**Product:** type K thermocouple feedthrough on a CF16 flange, with a connector at each end.

**Who and why**
- Builders of ultra-high-vacuum chambers need to read a sensor inside a chamber that they bake. They must be able to change sensor and cable without opening the vacuum seal.

**Fit**
- CF16 to ISO 3669: 34 mm outside, 7.5 mm thick, six 4.4 mm holes on 27 mm; knife edge 18.3 mm, 0.65 mm below the face, in a 21.4 mm recess; standard copper gasket.
- M4 bolts with 7 mm round heads.
- Port bore 16 mm, up to 50 mm long. The fitter can reach the inside of the chamber.
- Miniature flat thermocouple pins: 2.3 mm (positive) and 3.0 mm (negative) wide, 0.8 mm thick, 7.9 mm apart, reaching 12.7 mm into the connector.
- Reach from the sealing face with both connectors plugged in: at most 100 mm inside, 65 mm outside.
- Leads to 0.5 mm, cable to 4 mm.

**Performance**
- Pressure 10⁻¹⁰ mbar inside, 1 bar outside; helium leak below 10⁻⁹ mbar·l/s.
- Bake at 450 °C; the outside connector may be taken off. In service that connector sees 100 °C.
- At most 2 K of added error with 100 K between the two ends.
- At least 100 MΩ to the flange at 500 V.

**Handling**
- Wrong polarity must be impossible.
- Each connector holds against 4 N and comes off below 20 N.
- Each end takes 20 N of push or pull along the axis.
- Rewiring needs only a screwdriver.
- The outside connector is yellow, for type K.

**Business**
- 1,000 a year.
- Factory cost aim: €120, both connectors included.

# The design

**What the brief amounts to**

Air pressure is a small load: 0.1 MPa on a 19 mm cap is 28 N. Three things are harder: sealing ceramic to steel through a furnace cycle and repeated bakes, keeping the thermocouple alloys unbroken through the wall, and passing both legs through a 16 mm bore.

**Getting the signal through the wall**

1. **Each leg keeps its own alloy from terminal to terminal.** Copper pins would be easier to seal, but with 100 K between their ends they add about 100 K of error. So wires, blades and contacts are type KP alloy on the positive leg and type KN on the negative.

2. **The wires are 1.6 mm thick.** They carry the inside connector as a cantilever, and take the push that plugs it on. Taken as a solid alumina block it weighs 26.5 × 17 × 8.6 mm × 3.9 g/cm³ = 15 g. At 79 mm from the seal, two wires see 0.15 × 79 / (2 × 0.402 mm³) = 15 MPa and droop about 0.2 mm. Wires of 0.8 mm would droop 16 times as far. The push decides the thickness: wires of 1.3 mm would bend from about 9 N, and 20 N is asked. At 1.6 mm they buckle at π² × 190,000 MPa × 2 × 0.322 mm⁴ / (4 × 79²) = 48 N. A 20 N push acts 1.2 mm off their axis, which their bending multiplies by 1.9: 20 × 1.2 × 1.9 / (2 × 0.402) = 57 MPa. The connector's weight adds 15 / (1 − 20/48) = 26 MPa and plain compression 5 MPa. That makes 88 MPa, and even soft pure nickel bears about 100 MPa.

**Past a 16 mm bore**

3. **The inside connector is plugged on from within the chamber.** At 8.6 mm thick, a connector that passes the bore could be only 13.5 mm wide. The two contact grooves span 12.1 mm, which leaves side walls of only 0.7 mm, weak for a ceramic that is handled. The socket is therefore 17 mm wide, and its mouth lies 59.5 mm inside the sealing face. The blades' heels, at 53.5 mm, are then clear of a 50 mm port.

4. **Two alumina discs of 15.6 mm guide the bare wires.** They leave 0.2 mm a side in the bore. Pinches in the wires hold them.

**A ceramic seal in a steel wall**

5. **Brazed alumina, not glass.** Sealing glasses that match iron-nickel-cobalt have strain points of about 435 to 470 °C, too near the 450 °C bake.

6. **A Kovar sleeve stands between steel and ceramic.** Brazed straight into steel, the 5.56 mm ceramic would be squeezed by about 10 × 10⁻⁶ × 850 K × 5.56 = 0.05 mm on cooling. The sleeve nearly matches alumina. It is brazed to the plate at one end and to the ceramic at the other, with 3.6 mm free beyond its seating ring. The steel's pull fades roughly as e^(−x/1 mm), so under 3% arrives; 1 mm of free length would pass on over a third.

7. **A Kovar cap closes each insulator round its wire.** Filler does not wet the wire's oxides, so the cap is brazed to the ceramic and laser welded to the wire. The insulator's bore opens to the air and traps no gas on the vacuum side.

8. **The cap is a tube with an end plate, welded to the flange after brazing.** One piece with the flange would turn much of a 34 mm bar to chips and send the finished knife edge through the furnace. The 19 mm tube clears the bolt heads by 0.5 mm. Weld lips 0.5 mm thick keep heat from the knife edge.

**Connectors that bake and cannot be reversed**

9. **Slot widths set the polarity.** The narrow slot is at most 2.81 mm wide behind its mouth chamfer, so the 3.0 mm blade stops there.

10. **A separate leaf presses the blade on the contact.** A contact that was its own spring would be soft thermocouple alloy. The leaf is age-hardened nickel alloy 718, a hairpin 2 × 0.4 mm, giving an estimated 5 N. Pull-off is 2 blades × 2 faces × 5 N × friction: 5.4 N at 0.27 and 12.6 N at 0.63.

11. **Alumina inside, nylon outside.** Nylon cannot take the vacuum or the bake. A second ceramic socket outside would cost three pressed parts and a glaze firing only to stay on during a bake, which the brief does not ask, so the cost aim decides for moulded yellow PA6-GF30.

12. **Spring washers under the inside connector's screws.** In a bake, the steel cover screws outgrow the alumina that they clamp by about 3.9 mm × 10 × 10⁻⁶ × 430 K = 0.017 mm, enough to slacken them if nothing springs. The terminal screws have spring washers too.

**How each piece is made at 1,000 a year**

- *Flange, end plate:* 304L turned from bar; the flange is drilled and its knife edge ground.
- *Cap tube:* 304L turned from tube.
- *Sleeves, seal caps:* Kovar turned from bar; 2,000 of each do not repay drawing tools. Braze gaps are about 0.04 mm a side.
- *Insulators:* alumina pressed, fired, ground on the seats and metallised.
- *Discs, inside socket:* alumina pressed and fired. A die cannot form the sideways slots, so the roof is pressed apart and glazed on.
- *Outside socket:* injection moulded with draft; one slide forms the slots.
- *Wires:* cut from stock, pinched after the discs are on.
- *Blades, contacts, leaves:* cut from strip; contacts and leaves are then bent, with one thickness as inside radius.
- *Bought:* M1.6 terminal and M2 cover screws, nuts and washers. The vacuum screws are silver-plated so that they do not gall.

**Order of assembly**

1. Copper-braze the end plate into the tube at 1,120 °C. Weld a seal cap on each wire.
2. Stand the tube vacuum side up. Drop in sleeves, insulators and capped wires, each resting on the one before. Braze at 870 °C, below copper's melting point.
3. Weld the tube into the flange from the vacuum side, past the wires. Test with helium.
4. Thread on the discs and pinch the wires on both sides of each.
5. Resistance weld the four blades.
6. Glaze the roof onto the inside socket's body. Fill each socket: leaves through the mouth, terminal nuts, contacts from behind, washers and terminal screws, then the cover with its nuts and screws.
7. Plug on both sockets. Check continuity, polarity and insulation.

**Check against the brief**

- CF16 fit and bolt heads: met; flange sizes as given, and the heads clear the tube by 0.5 mm.
- Bore: met; discs 15.6 mm, blades within an 11.4 mm circle.
- Port length: met; mouth at 59.5 mm.
- Reach: met with both connectors plugged in; 86 mm inside, 57 mm outside. Pulling one off takes 12.7 mm more room.
- Pins: met; sizes as given.
- Leads and cable: met; the entry is 4.4 mm, and a 0.5 mm lead lifts the inside terminal's screw head to 2.95 mm, under a 3.2 mm ceiling. The cover does not grip the cable, so the user must relieve its strain.
- Changing sensor and cable: met; each socket slides 12.7 mm off its blades, and the vacuum seal stays shut.
- Pressure and leak rate: to be tested.
- 450 °C bake: to be tested. The leaf's nominal stress is 5 N × 8.2 mm / 0.0533 mm³ = 770 MPa. Inside the tight fold it is about 1,000 MPa, close to yield, so its force may relax. Losing a quarter would bring the 5.4 N pull-off down to the 4 N limit. The loss at 450 °C must be worked out before release, and the fold widened if it is too great.
- Outside connector at 100 °C: met; even a standard grade of this nylon bears about 130 °C.
- Added error: to be tested; it depends on matched alloy lots.
- Insulation: to be tested; the smallest open gap from a leg to earthed metal is 1.95 mm.
- Polarity: met for plugging, missed for rewiring. The terminals are only marked + and −, so leads can still be swapped when rewiring. Bare leads of one thickness fit either terminal, so release waits for the buyer's answer: are the marks enough?
- Holding and pull-off: 5.4 to 12.6 N by calculation, to be tested, above all after a bake.
- 20 N along the axis: met by calculation for pushing inside the chamber, where the wires see 88 MPa. Pulling, and the outside end, are to be tested.
- Screwdriver only: met; the screws are cross-headed and hexagonal pockets, 0.1 mm wider than the nuts, keep these from turning. The inside socket's cover nuts are keyed but can fall out when it is opened. That stays open: their pockets need a retainer.
- Yellow: met.
- Volume: not shown. 1,000 a year is about 20 a week; furnace loads and assembly time must be worked out against that.
- Cost: not costed; pieces, furnace runs and assembly must be added up against the €120 before release. Turned sleeves, tube stock and the nylon socket serve it.

A leaking seal cannot be repaired; the brazed body is replaced whole.

design.py (build123d, millimetres) builds the pieces and their assembly, and ends with product, the parts list, where each made piece names the folder of its shop programs. Its other words: bodies: what moves as one, the first standing still; joins: how the copies of a body hold; joints: a tree, each at 0 in the pose drawn; holds_by: the pair that keeps a setting, or hand, or load; flexible: thin and springy; stops: copies that meet at the end of a range; order: each copy with the way it comes from, and how far; show: about six seconds of the product at work; stands: false if it is held, hung or bolted down; mounted: what a wall, door or bench holds; set: formed after fitting; comes_out: pulls right out; part_of: the larger machine; yearly: how many are made in a year; spec: the ratings, loads, sizes and flows of such a product.

FILE: design.py
"""Type K thermocouple feedthrough on a CF16 flange, with a miniature socket at each end."""
from math import atan, cos, degrees, radians, sin, sqrt, tan
from types import SimpleNamespace

from build123d import *


# CF16 flange (ISO 3669). Places along the axis count from its sealing face, toward the air.
FLANGE_D, FLANGE_T, FLANGE_CHAMFER = 34, 7.5, 0.7
BOLTS, BOLT_CIRCLE, BOLT_HOLE, BOLT_CHAMFER = 6, 27, 4.4, 0.2
BOLT_CLOCK = 22  # degrees from the bottom to the first hole
BORE, RECESS_D, RECESS_DEPTH = 16, 21.4, 1.2  # seat of the CF16 copper gasket
KNIFE_D, KNIFE_DEPTH, KNIFE_FLANK, KNIFE_BACK = 18.3, 0.65, 20, 70
LEAK_W, LEAK_DEPTH = 1.5, 0.6  # two grooves for the helium check
SEAT_D, SEAT_AT, SEAT_CHAMFER = 19.1, 3.5, 0.3  # weld socket
LIP_T, LIP_L, RELIEF_D = 0.5, 1.2, 17.2  # thin weld lips on flange and tube keep the heat from the knife edge
WALL_DEPTH = KNIFE_DEPTH + (RECESS_D - KNIFE_D) / 2 * tan(radians(KNIFE_FLANK))
KNIFE_FOOT_D = KNIFE_D - 2 * (RECESS_DEPTH - KNIFE_DEPTH) / tan(radians(KNIFE_BACK))

# Brazed seal
BRAZE_PLAY, CERAMIC_PLAY = 0.08, 0.14  # on the diameter; metallising and nickel take 0.05 of the second
TUBE_D, TUBE_END = 19, 21
TUBE_L = TUBE_END - SEAT_AT
PLATE_SEAT = 18
PLATE_T, PLATE_SKIRT, PLATE_HOLE = 1.8, 3.2, 6.4
COLLAR_H, COLLAR_R, COLLAR_BORE = 0.8, 0.5, 4.8
RING_D, RING_T = 7.2, 0.4  # seats the sleeve on the plate's inner face
FREE_L, FREE_BORE = 4, 5.2  # the sleeve flexes here, between the steel's braze and the ceramic's
BAND_L, BAND_BORE = 2, 5.7  # the insulator's brazed seat
INSULATOR_D, INSULATOR_END, INSULATOR_BORE, INSULATOR_CHAMFER = 4.5, 24.5, 1.8, 0.2
BARREL_L, NECK_L = 4, 2.5
CUP_D, CUP_BORE, CUP_DEPTH, CUP_FLOOR = 4.2, 3.4, 2, 0.5  # seal cap
NIPPLE_D, NIPPLE_BORE, NIPPLE_L = 2.5, 1.65, 1.5
PLATE_D, SLEEVE_D = PLATE_SEAT - BRAZE_PLAY, PLATE_HOLE - BRAZE_PLAY
BARREL_D, NECK_D = BAND_BORE - CERAMIC_PLAY, CUP_BORE - CERAMIC_PLAY
SLEEVE_L = PLATE_T + FREE_L + BAND_L  # under the collar
NECK_END = TUBE_END - PLATE_T - FREE_L - BARREL_L - NECK_L

WIRE_D, PITCH = 1.6, 7.9
NARROW, WIDE, BLADE_T = 2.3, 3.0, 0.8  # positive, negative
BLADE_OUT, LAP = 6, 5.5
BLADE_IN, TIP_BEVEL, BEVEL_ANGLE = 12.7, 0.25, 15
AIR_FACE, VACUUM_FACE = 32, -59.5  # the sockets' mouths
WIRE_FROM, WIRE_L = VACUUM_FACE + BLADE_OUT - LAP, AIR_FACE - VACUUM_FACE - 2 * (BLADE_OUT - LAP)
LEGS = PLUS, MINUS = -PITCH / 2, PITCH / 2
DISC_D, DISC_T, DISC_HOLE, DISCS_AT = 15.6, 1, 1.7, (-23.5, -44.5)
PINCH_W, PINCH_T, PINCH_L = 2.0, 1.15, 0.8  # the wires are pinched on each side of a disc
PINCHES_AT = [z + side for z in DISCS_AT for side in (DISC_T, -PINCH_L)]

# Fasteners: M2 through the covers, M1.6 in the terminals
COVER_SCREW = SimpleNamespace(d=2, head_d=4, head_h=1.6, length=6)
TERMINAL_SCREW = SimpleNamespace(d=1.6, head_d=3.2, head_h=1.3, length=3)
COVER_NUT = SimpleNamespace(d=2, flats=4, h=1.6)
TERMINAL_NUT = SimpleNamespace(d=1.6, flats=3.2, h=1.3)
WASHER = SimpleNamespace(d=4, bore=1.7, t=0.3)
SPRING_WASHER = SimpleNamespace(d=5, bore=2.2, t=0.5)  # drawn flat at its fitted height
TERMINAL_SPRING = SimpleNamespace(d=4, bore=1.7, t=0.25)  # likewise

# Sockets: x runs from the mouth to the cable, z = 0 is the joint of body and cover, and the blades' underside
AIR = SimpleNamespace(length=25, width=16, base=3.9, top=4.1, front_r=0.5, edge_r=0.3, draft=0.75, core_draft=0.5,
                      screws=[(22, -4.8), (22, 4.8)], nut_seat=-1.6, sink_d=4.9, recess_d=4.4, washer_t=0)  # moulded
VACUUM = SimpleNamespace(length=26.5, width=17, base=3.6, top=5, front_r=1, edge_r=0.5, draft=0, core_draft=0,
                         screws=[(22.8, -5), (22.8, 5)], nut_seat=-2, sink_d=4, recess_d=5.3, washer_t=SPRING_WASHER.t)  # fired
NOSE_L, SEAM, REAR_R = 13.5, 0.05, 2
GRIPS_AT, GRIP_R, GRIP_DEPTH = [(12, 0), (15, 0), (18, 0)], 1.5, 0.5
FIXINGS_AT, FIXING_D, SINK_ANGLE = [(3.9, 0), (10.4, 0)], 2.5, 100
MARK_D, MARK_BAR, MARK_DEPTH = 2.4, 0.5, 0.15  # polarity
ENTRY_D, SCREW_SEAT = 4.4, 2.4
SCREW_HOLE, TIP_ROOM, VENT = 2.4, 2.8, 1
NUT_PLAY, POCKET_R, RIB_R, RIB_BITE = 0.1, 0.2, 0.5, 0.1  # crush ribs keep the nuts in the nylon
SLOT_PLAY, MOUTH_CHAMFER, CHANNEL_W, CHANNEL_DEPTH = 0.3, 0.4, 2.2, 2
SLOT_L = BLADE_IN - (WIDE - sqrt(WIDE**2 - CHANNEL_W**2)) / 2  # its end stops the wide blade's round tip
GROOVE_W, GROOVE_H, PIT_L, PIT_DEPTH = 4.2, 0.65, 1, 2.9  # for the contact, and for the leaf's hook
TERMINAL_X, ENTRY_FROM = 16.8, 18.5
ROOM_D, ROOM_H, ROOM_NECK, ROOM_DRAFT, PAD_ROOM = 4.9, 3.2, 4.4, 7, 0.8
TERMINALS_AT = [(TERMINAL_X, y) for y in LEGS]
NOSE_CORE, NOSE_CORE_TO, BARRIER_CORE = 2.2, 2.8, 1.4  # keep the walls even

# Contact: a strip that lies in its groove over the blade and steps down to the terminal, where the lead is clamped on it
CONTACT_FROM, CONTACT_BEVEL, CONTACT_HOLE = 1.5, 0.4, 1.8
CONTACT_T, STEP_ANGLE, PAD_Z = 0.5, 40, 0.1  # the pad clears the joint face as it slides in
STEP_L = (BLADE_T - PAD_Z - 3 * CONTACT_T * (1 - cos(radians(STEP_ANGLE)))) / sin(radians(STEP_ANGLE))
CONTACT = SimpleNamespace(t=CONTACT_T, width=4, legs=(11.8, STEP_L, 4.2), bends=(-STEP_ANGLE, STEP_ANGLE))  # finger, step, pad
ROOF = BLADE_T + CONTACT.t

# Leaf: a hairpin hooked into the channel under the blade, which it presses on the contact
LEAF_T, LEAF_FOLD_X, LEAF_RAMP = 0.4, 1.2, 3  # ramp in degrees
LEAF_ARM = (CHANNEL_DEPTH - 4 * LEAF_T) / sin(radians(LEAF_RAMP))
LEAF = SimpleNamespace(t=LEAF_T, width=2, legs=(0.4, NOSE_L - LEAF_FOLD_X, LEAF_ARM, 1.2),  # hook, foot, arm, tail
                       bends=(90, LEAF_RAMP - 180, -30))
LEAF_FREE = 7  # degrees that the free hairpin stands wider open: 1.0 of preload, 5 N, 770 MPa

ON_BASE = (Align.CENTER, Align.CENTER, Align.MIN)
FROM_LEFT = (Align.MIN, Align.CENTER)


def make_flange():
    r, c = FLANGE_D / 2, FLANGE_CHAMFER
    with BuildPart() as flange:
        with BuildSketch(Plane.XZ):
            Polygon((BORE / 2, SEAT_AT - LIP_T), (RELIEF_D / 2, SEAT_AT - LIP_T), (RELIEF_D / 2, RECESS_DEPTH),
                    (KNIFE_FOOT_D / 2, RECESS_DEPTH), (KNIFE_D / 2, KNIFE_DEPTH), (RECESS_D / 2, WALL_DEPTH),
                    (RECESS_D / 2, 0), (r - c, 0), (r, c), (r, FLANGE_T - c), (r - c, FLANGE_T),
                    (SEAT_D / 2 + SEAT_CHAMFER, FLANGE_T), (SEAT_D / 2, FLANGE_T - SEAT_CHAMFER),
                    (SEAT_D / 2, SEAT_AT), (BORE / 2, SEAT_AT), align=None)
        revolve(axis=Axis.Z)
        with Locations((0, 0, FLANGE_T)), PolarLocations(BOLT_CIRCLE / 2, BOLTS):
            CounterSinkHole(BOLT_HOLE / 2, BOLT_HOLE / 2 + BOLT_CHAMFER, counter_sink_angle=90)
        with PolarLocations(BOLT_CIRCLE / 2, 2, start_angle=90):
            Box(FLANGE_D - BOLT_CIRCLE, LEAK_W, 2 * LEAK_DEPTH, mode=Mode.SUBTRACT)
    return flange.part


def make_cap_tube():
    with BuildPart() as tube:
        Cylinder(BORE / 2 + LIP_T, LIP_L, align=ON_BASE)
        with Locations((0, 0, LIP_L)):
            Cylinder(TUBE_D / 2, TUBE_L - LIP_L, align=ON_BASE)
        with Locations((0, 0, TUBE_L)):
            CounterBoreHole(BORE / 2, PLATE_SEAT / 2, PLATE_SKIRT)
    return tube.part


def make_end_plate():
    with BuildPart() as plate:
        Cylinder(PLATE_D / 2, PLATE_SKIRT, align=ON_BASE)
        Cylinder(BORE / 2, PLATE_SKIRT - PLATE_T, align=ON_BASE, mode=Mode.SUBTRACT)
        with GridLocations(0, PITCH, 1, 2):
            Hole(PLATE_HOLE / 2)
    return plate.part


def make_sleeve():
    """Brazed into the plate under its collar, and to the insulator only at its far end."""
    with BuildPart() as sleeve:
        with Locations((0, 0, -SLEEVE_L)):
            Cylinder(SLEEVE_D / 2, SLEEVE_L + COLLAR_H, align=ON_BASE)
        fillet(sleeve.edges().sort_by(Axis.Z)[-1], COLLAR_R)
        with Locations((0, 0, -PLATE_T - RING_T)):
            Cylinder(RING_D / 2, RING_T, align=ON_BASE)
        with Locations((0, 0, -SLEEVE_L)):
            Cylinder(BAND_BORE / 2, BAND_L, align=ON_BASE, mode=Mode.SUBTRACT)
            Cylinder(FREE_BORE / 2, SLEEVE_L, align=ON_BASE, mode=Mode.SUBTRACT)
        Hole(COLLAR_BORE / 2)
    return sleeve.part


def make_insulator(stock=0):
    """Metallised on the neck and on the barrel's seated half; stock is what the grinder takes off a side."""
    with BuildPart() as insulator:
        Cylinder(NECK_D / 2 + stock, NECK_L, align=ON_BASE)
        with Locations((0, 0, NECK_L)):
            Cylinder(BARREL_D / 2 + stock, BARREL_L, align=ON_BASE)
            Cylinder(INSULATOR_D / 2, INSULATOR_END - NECK_END - NECK_L, align=ON_BASE)
        rims = insulator.edges().filter_by(GeomType.CIRCLE).sort_by(Axis.Z)
        chamfer([rims[0], rims[-1]], INSULATOR_CHAMFER + stock)
        Hole(INSULATOR_BORE / 2)
    return insulator.part


def make_seal_cap():
    with BuildPart() as cap:
        with Locations((0, 0, -CUP_FLOOR)):
            Cylinder(CUP_D / 2, CUP_FLOOR + CUP_DEPTH, align=ON_BASE)
        with Locations((0, 0, -CUP_FLOOR - NIPPLE_L)):
            Cylinder(NIPPLE_D / 2, NIPPLE_L, align=ON_BASE)
        with Locations((0, 0, CUP_DEPTH)):
            CounterBoreHole(NIPPLE_BORE / 2, CUP_BORE / 2, CUP_DEPTH)
    return cap.part


def wire_blank():
    with BuildPart() as wire:
        Cylinder(WIRE_D / 2, WIRE_L, align=ON_BASE)
    return wire.part


def make_wire():
    pinches = [Plane.XY.offset(z - WIRE_FROM) for z in PINCHES_AT]
    with BuildPart() as wire:
        add(wire_blank())
        with Locations(pinches), GridLocations(0, PINCH_T + WIRE_D, 1, 2):
            Box(WIRE_D, WIRE_D, PINCH_L, align=ON_BASE, mode=Mode.SUBTRACT)
        with BuildSketch(*pinches):
            SlotOverall(PINCH_W, PINCH_T)
        extrude(amount=PINCH_L)
    return wire.part


def make_spacer_disc():
    with BuildPart() as disc:
        Cylinder(DISC_D / 2, DISC_T, align=ON_BASE)
        chamfer(disc.edges().filter_by(GeomType.CIRCLE), 0.1)
        with GridLocations(PITCH / 2, PITCH, 3, 2):  # the wires take the middle pair
            Hole(DISC_HOLE / 2)
    return disc.part


def bevel(x, z, depth, along, into):
    """The wedge that is ground off a strip's corner at x, z; along and into are the signs of the way to the metal."""
    with BuildPart() as wedge:
        with BuildSketch(Plane.XZ):
            Polygon((x, z), (x + along * depth / tan(radians(BEVEL_ANGLE)), z), (x, z + into * depth), align=None)
        extrude(amount=CONTACT.width, both=True)
    return wedge.part


def make_blade(width):
    with BuildPart() as blade:
        with BuildSketch():
            with Locations((-BLADE_OUT, 0)):
                Rectangle(BLADE_OUT + BLADE_IN - width / 2, width, align=FROM_LEFT)
            with Locations((BLADE_IN - width / 2, 0)):
                Circle(width / 2)
        extrude(amount=BLADE_T)
        add([bevel(BLADE_IN, 0, TIP_BEVEL, -1, 1), bevel(BLADE_IN, BLADE_T, TIP_BEVEL, -1, -1)], mode=Mode.SUBTRACT)
    return blade.part


def bent_strip(size, start, heading):
    """Straight legs, and bends with one thickness as their inside radius."""
    with BuildPart() as strip:
        with BuildSketch(Plane.XZ):
            with BuildLine():
                leg = PolarLine(start, size.legs[0], heading)
                for angle, length in zip(size.bends, size.legs[1:]):
                    bend = JernArc(leg @ 1, leg % 1, 1.5 * size.t, angle)
                    leg = PolarLine(bend @ 1, length, direction=bend % 1)
            trace(line_width=size.t)
        extrude(amount=size.width / 2, both=True)
    return strip.part


def make_contact():
    with BuildPart() as contact:
        add(bent_strip(CONTACT, (CONTACT_FROM, BLADE_T + CONTACT.t / 2), 0))
        add(bevel(CONTACT_FROM, BLADE_T, CONTACT_BEVEL, 1, 1), mode=Mode.SUBTRACT)
        with Locations((TERMINAL_X, 0)):
            Hole(CONTACT_HOLE / 2)
    return contact.part


def make_leaf_spring():
    return bent_strip(LEAF, (NOSE_L + 1.5 * LEAF.t, -CHANNEL_DEPTH - LEAF.t - LEAF.legs[0]), 90)


def socket_half(height, style):
    """The outside from the joint up, with its grip grooves."""
    with BuildPart() as groove:
        with BuildSketch(Plane.XZ):
            Polygon((0, 0), (GRIP_R, 0), (GRIP_R + height * tan(radians(style.draft)), height), (0, height), align=None)
        revolve(axis=Axis.Z)
    with BuildPart() as half:
        with BuildSketch() as plan:
            Rectangle(style.length, style.width, align=FROM_LEFT)
            fillet(plan.vertices().group_by(Axis.X)[-1], REAR_R)
            fillet(plan.vertices().group_by(Axis.X)[0], style.front_r)
        extrude(amount=height, taper=style.draft)
        fillet(half.edges().group_by(Axis.Z)[-1], style.edge_r)
        with Locations(GRIPS_AT), GridLocations(0, style.width + 2 * (GRIP_R - GRIP_DEPTH), 1, 2):
            add(groove.part, mode=Mode.SUBTRACT)
    return half.part


def cored_way(length, width, height, draft):
    """A way along x that widens toward the mouth."""
    flare = 2 * length * tan(radians(draft))
    with BuildPart() as way:
        with BuildSketch():
            Rectangle(height + flare, width + flare)
        extrude(amount=length, taper=draft)
    return Rot(0, 90, 0) * way.part


def blade_ways(style):
    """Two T-shaped ways: the blade's slot, the contact's groove over it, the leaf's channel under it."""
    floor = -SLOT_PLAY / 2
    with BuildPart() as ways:
        for y, width in ((PLUS, NARROW + SLOT_PLAY), (MINUS, WIDE + SLOT_PLAY)):
            with Locations((0, y, BLADE_T / 2)):
                add(cored_way(SLOT_L, width, BLADE_T + SLOT_PLAY, style.core_draft))
            with Locations((0, y, ROOF - GROOVE_H / 2)):
                add(cored_way(NOSE_L, GROOVE_W, GROOVE_H, style.core_draft))
            with Locations((0, y, (BLADE_T - CHANNEL_DEPTH) / 2)):
                add(cored_way(NOSE_L, CHANNEL_W, BLADE_T + CHANNEL_DEPTH, style.core_draft))
            with Locations((0, y, (ROOF + floor) / 2)):
                add(cored_way(MOUTH_CHAMFER, width, ROOF - floor, 45))
    return ways.part


def cable_entry(style):
    with BuildPart() as entry:
        with BuildSketch(Plane.YZ.offset(ENTRY_FROM)):
            Circle(ENTRY_D / 2)
        extrude(amount=style.length - ENTRY_FROM)
    return entry.part


def nut_pocket(nut):
    with BuildSketch() as pocket:
        RegularPolygon((nut.flats + NUT_PLAY) / 2, 6, major_radius=False, rotation=30)
        fillet(pocket.vertices(), POCKET_R)
    return pocket.sketch


def terminal_pockets():
    """In the body: pockets for the terminals' nuts, the screws' tips and the leaves' hooks."""
    with BuildPart() as pockets:
        with BuildSketch(), Locations(TERMINALS_AT):
            add(nut_pocket(TERMINAL_NUT))
        extrude(amount=-TERMINAL_NUT.h - NUT_PLAY)
        with BuildSketch(), Locations(TERMINALS_AT):
            Circle(SCREW_HOLE / 2)
        extrude(amount=-TIP_ROOM)
        with BuildSketch(), Locations([(NOSE_L, y) for y in LEGS]):
            Rectangle(PIT_L, CHANNEL_W, align=FROM_LEFT)
        extrude(amount=-PIT_DEPTH)
    return pockets.part


def terminal_rooms():
    """In the cover: room for the screw heads, the leads and the contacts."""
    with BuildPart() as rooms:
        with BuildSketch(), Locations(TERMINALS_AT):
            Circle(ROOM_D / 2)
        extrude(amount=ROOM_H, taper=ROOM_DRAFT)
        with BuildSketch(), Locations((TERMINAL_X, 0)):
            Rectangle(ROOM_NECK / 2, PITCH, align=FROM_LEFT)
        extrude(amount=ROOM_H, taper=ROOM_DRAFT)
        with BuildSketch():
            with Locations([(NOSE_L, y) for y in LEGS]):
                Rectangle(TERMINAL_X - NOSE_L, ROOM_NECK, align=FROM_LEFT)
            with Locations(((NOSE_L + TERMINAL_X) / 2, 0)):  # hollows the barrier between the legs
                Circle(BARRIER_CORE / 2)
        extrude(amount=ROOM_H)
        with BuildSketch(), Locations(TERMINALS_AT):  # so that the cover seats on the body, not on the pads
            RectangleRounded(ROOM_D, ROOM_NECK, POCKET_R)
        extrude(amount=PAD_ROOM)
    return rooms.part


def socket_body(style):
    top, base, mark_x = style.top, style.base, FIXINGS_AT[-1][0]
    with BuildPart() as body:
        add([socket_half(top, style), Rot(180, 0, 0) * socket_half(base, style)])
        with BuildSketch(Plane.XZ):  # the step that takes the cover
            Polygon((NOSE_L, 0), (style.length, 0), (style.length, top), (NOSE_L - top * tan(radians(style.draft)), top), align=None)
        extrude(amount=style.width, both=True, mode=Mode.SUBTRACT)
        add([blade_ways(style), terminal_pockets(), cable_entry(style)], mode=Mode.SUBTRACT)
        with Locations(style.screws):
            Hole(SCREW_HOLE / 2)
        with BuildSketch(Plane.XY.offset(style.nut_seat)), Locations(style.screws):
            add(nut_pocket(COVER_NUT))
        extrude(amount=-base, mode=Mode.SUBTRACT)
        with Locations((0, 0, top)), Locations(FIXINGS_AT):
            CounterSinkHole(FIXING_D / 2, style.sink_d / 2, counter_sink_angle=SINK_ANGLE)
        with BuildSketch(Plane.XY.offset(top)):
            with Locations([(mark_x, y) for y in LEGS]):
                Circle(MARK_D / 2)
                Rectangle(MARK_D, MARK_BAR, mode=Mode.SUBTRACT)
            with Locations((mark_x, PLUS)):
                Rectangle(MARK_BAR, MARK_D, mode=Mode.SUBTRACT)
        extrude(amount=-MARK_DEPTH, mode=Mode.SUBTRACT)
    return body.part


def cover_blank(style):
    with BuildPart() as blank:
        add(socket_half(style.top, style))
        split(bisect_by=Plane((NOSE_L + SEAM, 0, 0), z_dir=(1, 0, -tan(radians(style.draft)))))
    return blank.part


def socket_cover(style):
    with BuildPart() as cover:
        add(cover_blank(style))
        add([terminal_rooms(), cable_entry(style)], mode=Mode.SUBTRACT)
        with Locations((0, 0, style.top)), Locations(style.screws):
            CounterBoreHole(SCREW_HOLE / 2, style.recess_d / 2, style.top - SCREW_SEAT + style.washer_t)
    return cover.part


def nose_core():
    """Hollows the lump between the two fixing holes, from below."""
    with BuildPart() as core:
        with BuildSketch(Plane.XY.offset(-AIR.base)), Locations((sum(x for x, _ in FIXINGS_AT) / 2, 0)):
            Circle(NOSE_CORE / 2)
        extrude(amount=AIR.base + NOSE_CORE_TO, taper=AIR.draft)
    return core.part


def make_air_body():
    with BuildPart() as body:
        add(socket_body(AIR))
        with BuildSketch(Plane.XY.offset(AIR.nut_seat)), Locations(AIR.screws), PolarLocations(COVER_NUT.flats / 2 + RIB_R - RIB_BITE, 3):
            Circle(RIB_R)
        extrude(amount=-COVER_NUT.h)
        add(nose_core(), mode=Mode.SUBTRACT)
    return body.part


def make_air_cover():
    return socket_cover(AIR)


def make_vacuum_body():
    """Its ways lie open toward the roof, so that the die forms them."""
    with BuildPart() as body:
        add(socket_body(VACUUM))
        split(bisect_by=Plane.XY.offset(ROOF), keep=Keep.BOTTOM)
        with Locations(Pos(0, 0, -VACUUM.base) * Rot(180, 0, 0)), Locations(FIXINGS_AT):
            CounterSinkHole(FIXING_D / 2, VACUUM.sink_d / 2, counter_sink_angle=SINK_ANGLE)
        with BuildSketch(), Locations((TERMINAL_X, 0)):  # vents the rooms under the terminals' nuts
            Rectangle(VENT, PITCH)
        extrude(amount=-CHANNEL_DEPTH, mode=Mode.SUBTRACT)
    return body.part


def make_vacuum_roof():
    with BuildPart() as roof:
        add(socket_body(VACUUM))
        split(bisect_by=Plane.XY.offset(ROOF))  # pressed apart from the body and glazed onto it
    return roof.part


def make_vacuum_cover():
    return socket_cover(VACUUM)


def make_screw(size):
    with BuildPart() as screw:
        Cylinder(size.head_d / 2, size.head_h, align=ON_BASE)
        fillet(screw.edges().sort_by(Axis.Z)[-1], size.head_h / 2)
        with Locations((0, 0, -size.length)):
            Cylinder(size.d / 2, size.length, align=ON_BASE)
        with BuildSketch(Plane.XZ, Plane.YZ):  # cross recess
            root, wing = size.d / 5, size.head_d / 3
            Polygon((-root, root), (root, root), (wing, size.head_h), (-wing, size.head_h), align=None)
        extrude(amount=0.15 * size.d, both=True, mode=Mode.SUBTRACT)
    return screw.part


def make_washer(size):
    with BuildPart() as washer:
        Cylinder(size.d / 2, size.t, align=ON_BASE)
        Hole(size.bore / 2)
    return washer.part


def make_nut(size):
    with BuildPart() as nut:
        with BuildSketch():
            RegularPolygon(size.flats / 2, 6, major_radius=False)
        extrude(amount=size.h)
        Hole(size.d / 2)
    return nut.part


HEEL_X = VACUUM_FACE - VACUUM.length + VACUUM.edge_r
HEEL_Z = WIRE_D / 2 + BLADE_T - VACUUM.top
TILT = degrees(atan((FLANGE_D / 2 + HEEL_Z) / (FLANGE_CHAMFER - HEEL_X)))
POSE = Rot(0, -TILT, 0) * Pos(-FLANGE_CHAMFER, 0, FLANGE_D / 2)
AXIS, UP = Plane(POSE).x_dir, Plane(POSE).z_dir
ROUND = POSE * Rot(0, 90, 0)  # z along the axis
AIR_END = POSE * Pos(AIR_FACE, 0, WIRE_D / 2)
VACUUM_END = POSE * Pos(VACUUM_FACE, 0, WIRE_D / 2 + BLADE_T) * Rot(0, 180, 0)  # cover down, which keeps the polarity

if __name__ == "__main__":
    sleeve, insulator, seal_cap, wire, disc = make_sleeve(), make_insulator(), make_seal_cap(), make_wire(), make_spacer_disc()
    narrow_blade, wide_blade, contact, leaf = make_blade(NARROW), make_blade(WIDE), make_contact(), make_leaf_spring()
    cover_screw, terminal_screw = make_screw(COVER_SCREW), make_screw(TERMINAL_SCREW)
    cover_nut, terminal_nut = make_nut(COVER_NUT), make_nut(TERMINAL_NUT)
    washer, spring_washer, terminal_spring = make_washer(WASHER), make_washer(SPRING_WASHER), make_washer(TERMINAL_SPRING)
    ends, on_washer = (AIR_END, VACUUM_END), PAD_Z + CONTACT.t + WASHER.t
    nut_seats = [end * Pos(x, y, style.nut_seat) for end, style in zip(ends, (AIR, VACUUM)) for x, y in style.screws]
    assembly = Compound(children=[
        ROUND * Rot(0, 0, BOLT_CLOCK) * make_flange(),  # Flange-1
        ROUND * Pos(0, 0, SEAT_AT) * make_cap_tube(),  # Cap tube-1
        ROUND * Pos(0, 0, TUBE_END - PLATE_SKIRT) * make_end_plate(),  # End plate-1
        *[ROUND * Pos(0, y, TUBE_END) * sleeve for y in LEGS],  # Sleeve
        *[ROUND * Pos(0, y, NECK_END) * insulator for y in LEGS],  # Insulator
        *[ROUND * Pos(0, y, NECK_END) * seal_cap for y in LEGS],  # Seal cap
        ROUND * Pos(0, PLUS, WIRE_FROM) * wire,  # Positive wire-1
        ROUND * Pos(0, MINUS, WIRE_FROM) * wire,  # Negative wire-1
        *[ROUND * Pos(0, 0, z) * disc for z in DISCS_AT],  # Spacer disc
        *[end * Pos(0, PLUS) * narrow_blade for end in ends],  # Positive blade
        *[end * Pos(0, MINUS) * wide_blade for end in ends],  # Negative blade
        AIR_END * make_air_body(),  # Air socket body-1
        AIR_END * make_air_cover(),  # Air socket cover-1
        VACUUM_END * make_vacuum_body(),  # Vacuum socket body-1
        VACUUM_END * make_vacuum_roof(),  # Vacuum socket roof-1
        VACUUM_END * make_vacuum_cover(),  # Vacuum socket cover-1
        *[end * Pos(0, PLUS) * contact for end in ends],  # Positive contact
        *[end * Pos(0, MINUS) * contact for end in ends],  # Negative contact
        *[end * Pos(0, y) * leaf for end in ends for y in LEGS],  # Leaf spring
        *[end * Pos(x, y, PAD_Z - TERMINAL_NUT.h) * Rot(0, 0, 30) * terminal_nut for end in ends for x, y in TERMINALS_AT],  # Terminal nut
        *[end * Pos(x, y, PAD_Z + CONTACT.t) * washer for end in ends for x, y in TERMINALS_AT],  # Terminal washer
        *[AIR_END * Pos(x, y, on_washer) * terminal_screw for x, y in TERMINALS_AT],  # Terminal screw
        *[VACUUM_END * Pos(x, y, on_washer) * terminal_spring for x, y in TERMINALS_AT],  # Terminal spring washer
        *[VACUUM_END * Pos(x, y, on_washer + TERMINAL_SPRING.t) * terminal_screw for x, y in TERMINALS_AT],  # Plated terminal screw
        *[AIR_END * Pos(x, y, SCREW_SEAT) * cover_screw for x, y in AIR.screws],  # Cover screw
        *[VACUUM_END * Pos(x, y, SCREW_SEAT) * cover_screw for x, y in VACUUM.screws],  # Plated cover screw
        *[VACUUM_END * Pos(x, y, SCREW_SEAT - SPRING_WASHER.t) * spring_washer for x, y in VACUUM.screws],  # Spring washer
        *[seat * Pos(0, 0, -COVER_NUT.h) * Rot(0, 0, 30) * cover_nut for seat in nut_seats],  # Hex nut
    ])


def pair(name, n=1):
    """The n-th two copies of a piece."""
    return [f"{name}-{2 * n - 1}", f"{name}-{2 * n}"]


def socket_steps(side, n, back, up, on_terminals, on_cover):
    return [
        {"put": [f"{side} socket body-1"]},
        {"put": pair("Leaf spring", n), "path": [up * 2 * LEAF.t, -back * 20]},  # through the mouth, until its hook drops in
        {"put": pair("Terminal nut", n), "from": up, "travel": 10},
        {"put": [f"Positive contact-{n}", f"Negative contact-{n}"], "from": back, "travel": 30},
        {"put": pair("Terminal washer", n), "from": up, "travel": 10},
        *[{"put": pair(name), "from": up, "travel": 10} for name in on_terminals],
        {"put": [f"{side} socket cover-1"], "from": up, "travel": 10},
        {"put": pair("Hex nut", n), "from": -up, "travel": 10},
        *[{"put": pair(name), "from": up, "travel": 12} for name in on_cover],
    ]


AIR_STEPS = socket_steps("Air", 1, AXIS, UP, ["Terminal screw"], ["Cover screw"])
VACUUM_STEPS = socket_steps("Vacuum", 2, -AXIS, -UP, ["Terminal spring washer", "Plated terminal screw"], ["Spring washer", "Plated cover screw"])
VACUUM_STEPS.insert(1, {"put": ["Vacuum socket roof-1"], "from": -UP, "travel": 10})
VACUUM_SOCKET = [copy for step in VACUUM_STEPS for copy in step["put"]]
WIRES, DISCS = ["Positive wire-1", "Negative wire-1"], pair("Spacer disc")
UNPLUGGED = BLADE_IN + 5
STEEL = {"material": "stainless steel 304L", "finish": "stainless steel"}
SEALING_ALLOY = {"material": "nickel alloy Kovar", "finish": "nickel"}
ALUMINA = {"material": "ceramic Al2O3", "finish": "white ceramic"}
NYLON = {"material": "PA6-GF30", "finish": "#f2cb2a plastic"}
A2 = {"material": "stainless steel 304", "finish": "stainless steel"}
SILVERED = {**A2, "finish": "silver"}  # does not gall, dry and baked

POSITIVE = {"grade": "type KP thermocouple alloy, IEC 60584", "material": "nichrome", "finish": "stainless steel"}
NEGATIVE = {"grade": "type KN thermocouple alloy, IEC 60584", "material": "nickel alloy 200", "finish": "stainless steel"}
SPRING_STRIP = {"grade": "nickel alloy 718, AMS 5596", "material": "nickel alloy 625", "finish": "stainless steel"}

product = {
    "name": "CF16 type K thermocouple feedthrough with connectors",
    "yearly": 1000,
    "part_of": "vacuum chamber",
    "pieces": {
        "Flange": {"folder": "flange", **STEEL},
        "Cap tube": {"folder": "cap_tube", **STEEL},
        "End plate": {"folder": "end_plate", **STEEL, "finish": "nickel"},
        "Sleeve": {"folder": "sleeve", **SEALING_ALLOY},
        "Insulator": {"folder": "insulator", **ALUMINA},
        "Seal cap": {"folder": "seal_cap", **SEALING_ALLOY},
        "Positive wire": {"folder": "positive_wire", **POSITIVE, "set": True},
        "Negative wire": {"folder": "negative_wire", **NEGATIVE, "set": True},
        "Spacer disc": {"folder": "spacer_disc", **ALUMINA},
        "Positive blade": {"folder": "positive_blade", **POSITIVE},
        "Negative blade": {"folder": "negative_blade", **NEGATIVE},
        "Air socket body": {"folder": "air_body", **NYLON},
        "Air socket cover": {"folder": "air_cover", **NYLON},
        "Vacuum socket body": {"folder": "vacuum_body", **ALUMINA},
        "Vacuum socket roof": {"folder": "vacuum_roof", **ALUMINA},
        "Vacuum socket cover": {"folder": "vacuum_cover", **ALUMINA},
        "Positive contact": {"folder": "positive_contact", **POSITIVE},
        "Negative contact": {"folder": "negative_contact", **NEGATIVE},
        "Leaf spring": {"folder": "leaf_spring", **SPRING_STRIP, "flexible": True},
        "Terminal washer": {"bought": "plain washer 1.7 x 4 x 0.3", **A2},  # ISO 7089, for M1.6
        "Terminal nut": {"bought": "ISO4032 M1.6", **A2},
        "Terminal screw": {"bought": f"ISO7045 M1.6x{TERMINAL_SCREW.length}", **A2},
        "Plated terminal screw": {"bought": f"ISO7045 M1.6x{TERMINAL_SCREW.length} silver-plated", **SILVERED},
        "Cover screw": {"bought": f"ISO7045 M2x{COVER_SCREW.length}", **A2},
        "Plated cover screw": {"bought": f"ISO7045 M2x{COVER_SCREW.length} silver-plated", **SILVERED},
        "Spring washer": {"bought": "DIN137 M2", **SPRING_STRIP},  # these two, to order from a spring maker, take up the screws' growth in a bake
        "Terminal spring washer": {"bought": "curved spring washer 1.7 x 4 x 0.2", **SPRING_STRIP},
        "Hex nut": {"bought": "ISO4032 M2", **A2},
    },
    "bodies": {
        "feedthrough": ["Flange-1"],
        "air socket": [copy for step in AIR_STEPS for copy in step["put"]],
        "vacuum socket": VACUUM_SOCKET,
    },
    "joins": [
        ["End plate-1", "Cap tube-1", "braze"],  # copper
        *[[sleeve, "End plate-1", "braze"] for sleeve in pair("Sleeve")],  # these and the next: silver-copper-palladium, which wets nickel and bare Kovar
        *[[a, b, "braze"] for a, b in zip(pair("Insulator"), pair("Sleeve"))],
        *[[a, b, "braze"] for a, b in zip(pair("Seal cap"), pair("Insulator"))],
        *[[a, b, "weld"] for a, b in zip(WIRES, pair("Seal cap"))],  # pulsed laser, round the nipple's end: no filler has to wet the wires
        ["Cap tube-1", "Flange-1", "weld"],  # pulsed laser, lip to lip, aimed past the wires from the vacuum side; beads and braze fillets are not drawn
        *[[wire, disc, "stake"] for wire in WIRES for disc in DISCS],  # pinched on both sides of the disc
        *[[blade, f"{leg} wire-1", "weld"] for leg in ("Positive", "Negative") for blade in pair(f"{leg} blade")],  # resistance welds
        ["Vacuum socket roof-1", "Vacuum socket body-1", "glue"],  # a printed film of lead-free glaze, fired at 1200 C
        *[[nut, "Air socket body-1", "press"] for nut in pair("Hex nut")],
    ],
    "joints": [
        {"name": "air plug", "type": "slide", "on": "feedthrough", "moves": "air socket", "at": AIR_END.position, "axis": AXIS,
         "range": [0, UNPLUGGED], "comes_out": True, "holds_by": ["Leaf spring-2", "Negative blade-1"]},
        {"name": "vacuum plug", "type": "slide", "on": "feedthrough", "moves": "vacuum socket", "at": VACUUM_END.position, "axis": -AXIS,
         "range": [0, UNPLUGGED], "comes_out": True, "holds_by": ["Leaf spring-4", "Negative blade-2"]},
    ],
    "stops": [
        {"joint": "air plug", "at": 0, "between": ["Air socket body-1", "Negative blade-1"]},
        {"joint": "vacuum plug", "at": 0, "between": ["Vacuum socket body-1", "Negative blade-2"]},
    ],
    "order": [
        {"group": "cap", "steps": [  # first furnace run, 1120 C
            {"put": ["Cap tube-1"]},
            {"put": ["End plate-1"], "from": AXIS, "travel": 10},
        ]},
        *[{"group": leg, "steps": [{"put": [wire]}, {"put": [cap], "from": AXIS, "travel": 30}]}  # welded against a length stop
          for leg, wire, cap in zip(("positive leg", "negative leg"), WIRES, pair("Seal cap"))],
        {"group": "seal", "steps": [  # second furnace run, 870 C, vacuum side up: each piece rests on the one before
            {"put": ["@cap"]},
            {"put": pair("Sleeve"), "from": -AXIS, "travel": 25},
            {"put": pair("Insulator"), "from": -AXIS, "travel": 25},
            {"put": ["@positive leg"], "from": -AXIS, "travel": 40},
            {"put": ["@negative leg"], "from": -AXIS, "travel": 40},
        ]},
        {"put": ["@seal"]},
        {"put": ["Flange-1"], "from": -AXIS, "travel": 75},
        *[{"put": [disc], "from": -AXIS, "travel": 45} for disc in DISCS],
        {"put": pair("Positive blade") + pair("Negative blade"), "from": UP, "travel": 25},
        {"group": "air socket", "steps": AIR_STEPS},
        {"put": ["@air socket"], "from": AXIS, "travel": UNPLUGGED},
        {"group": "vacuum socket", "steps": VACUUM_STEPS},
        {"put": ["@vacuum socket"], "from": -AXIS, "travel": UNPLUGGED},
    ],
    "show": [
        {"move": {"air plug": UNPLUGGED}, "seconds": 1.5},
        {"move": {"vacuum plug": UNPLUGGED}, "seconds": 1.5},
        {"move": {"vacuum plug": 0}, "seconds": 1.5},
        {"move": {"air plug": 0}, "seconds": 1.5},
    ],
    "stands": False,
    "mounted": ["Flange-1"],
    "spec": {
        "mates": [["Flange-1", "CF16 flange", POSE.position, -AXIS],
                  *[[blade, "miniature flat thermocouple connector"] for blade in pair("Negative blade")]],
        "vacuum": ["Flange-1", "Cap tube-1", "End plate-1", *pair("Sleeve"), *pair("Insulator"), *pair("Seal cap"), *WIRES,
                   *DISCS, "Positive blade-2", "Negative blade-2", *VACUUM_SOCKET],
        "mbar": 1e-10,
        "bar": 1,
        "loads": [{"joint": plug, "newtons": 20} for plug in ("air plug", "vacuum plug")],
        "bake_c": 450,  # with the air socket pulled off
        "size": [142, 34, 34],
        "grams": 72,
    },
}
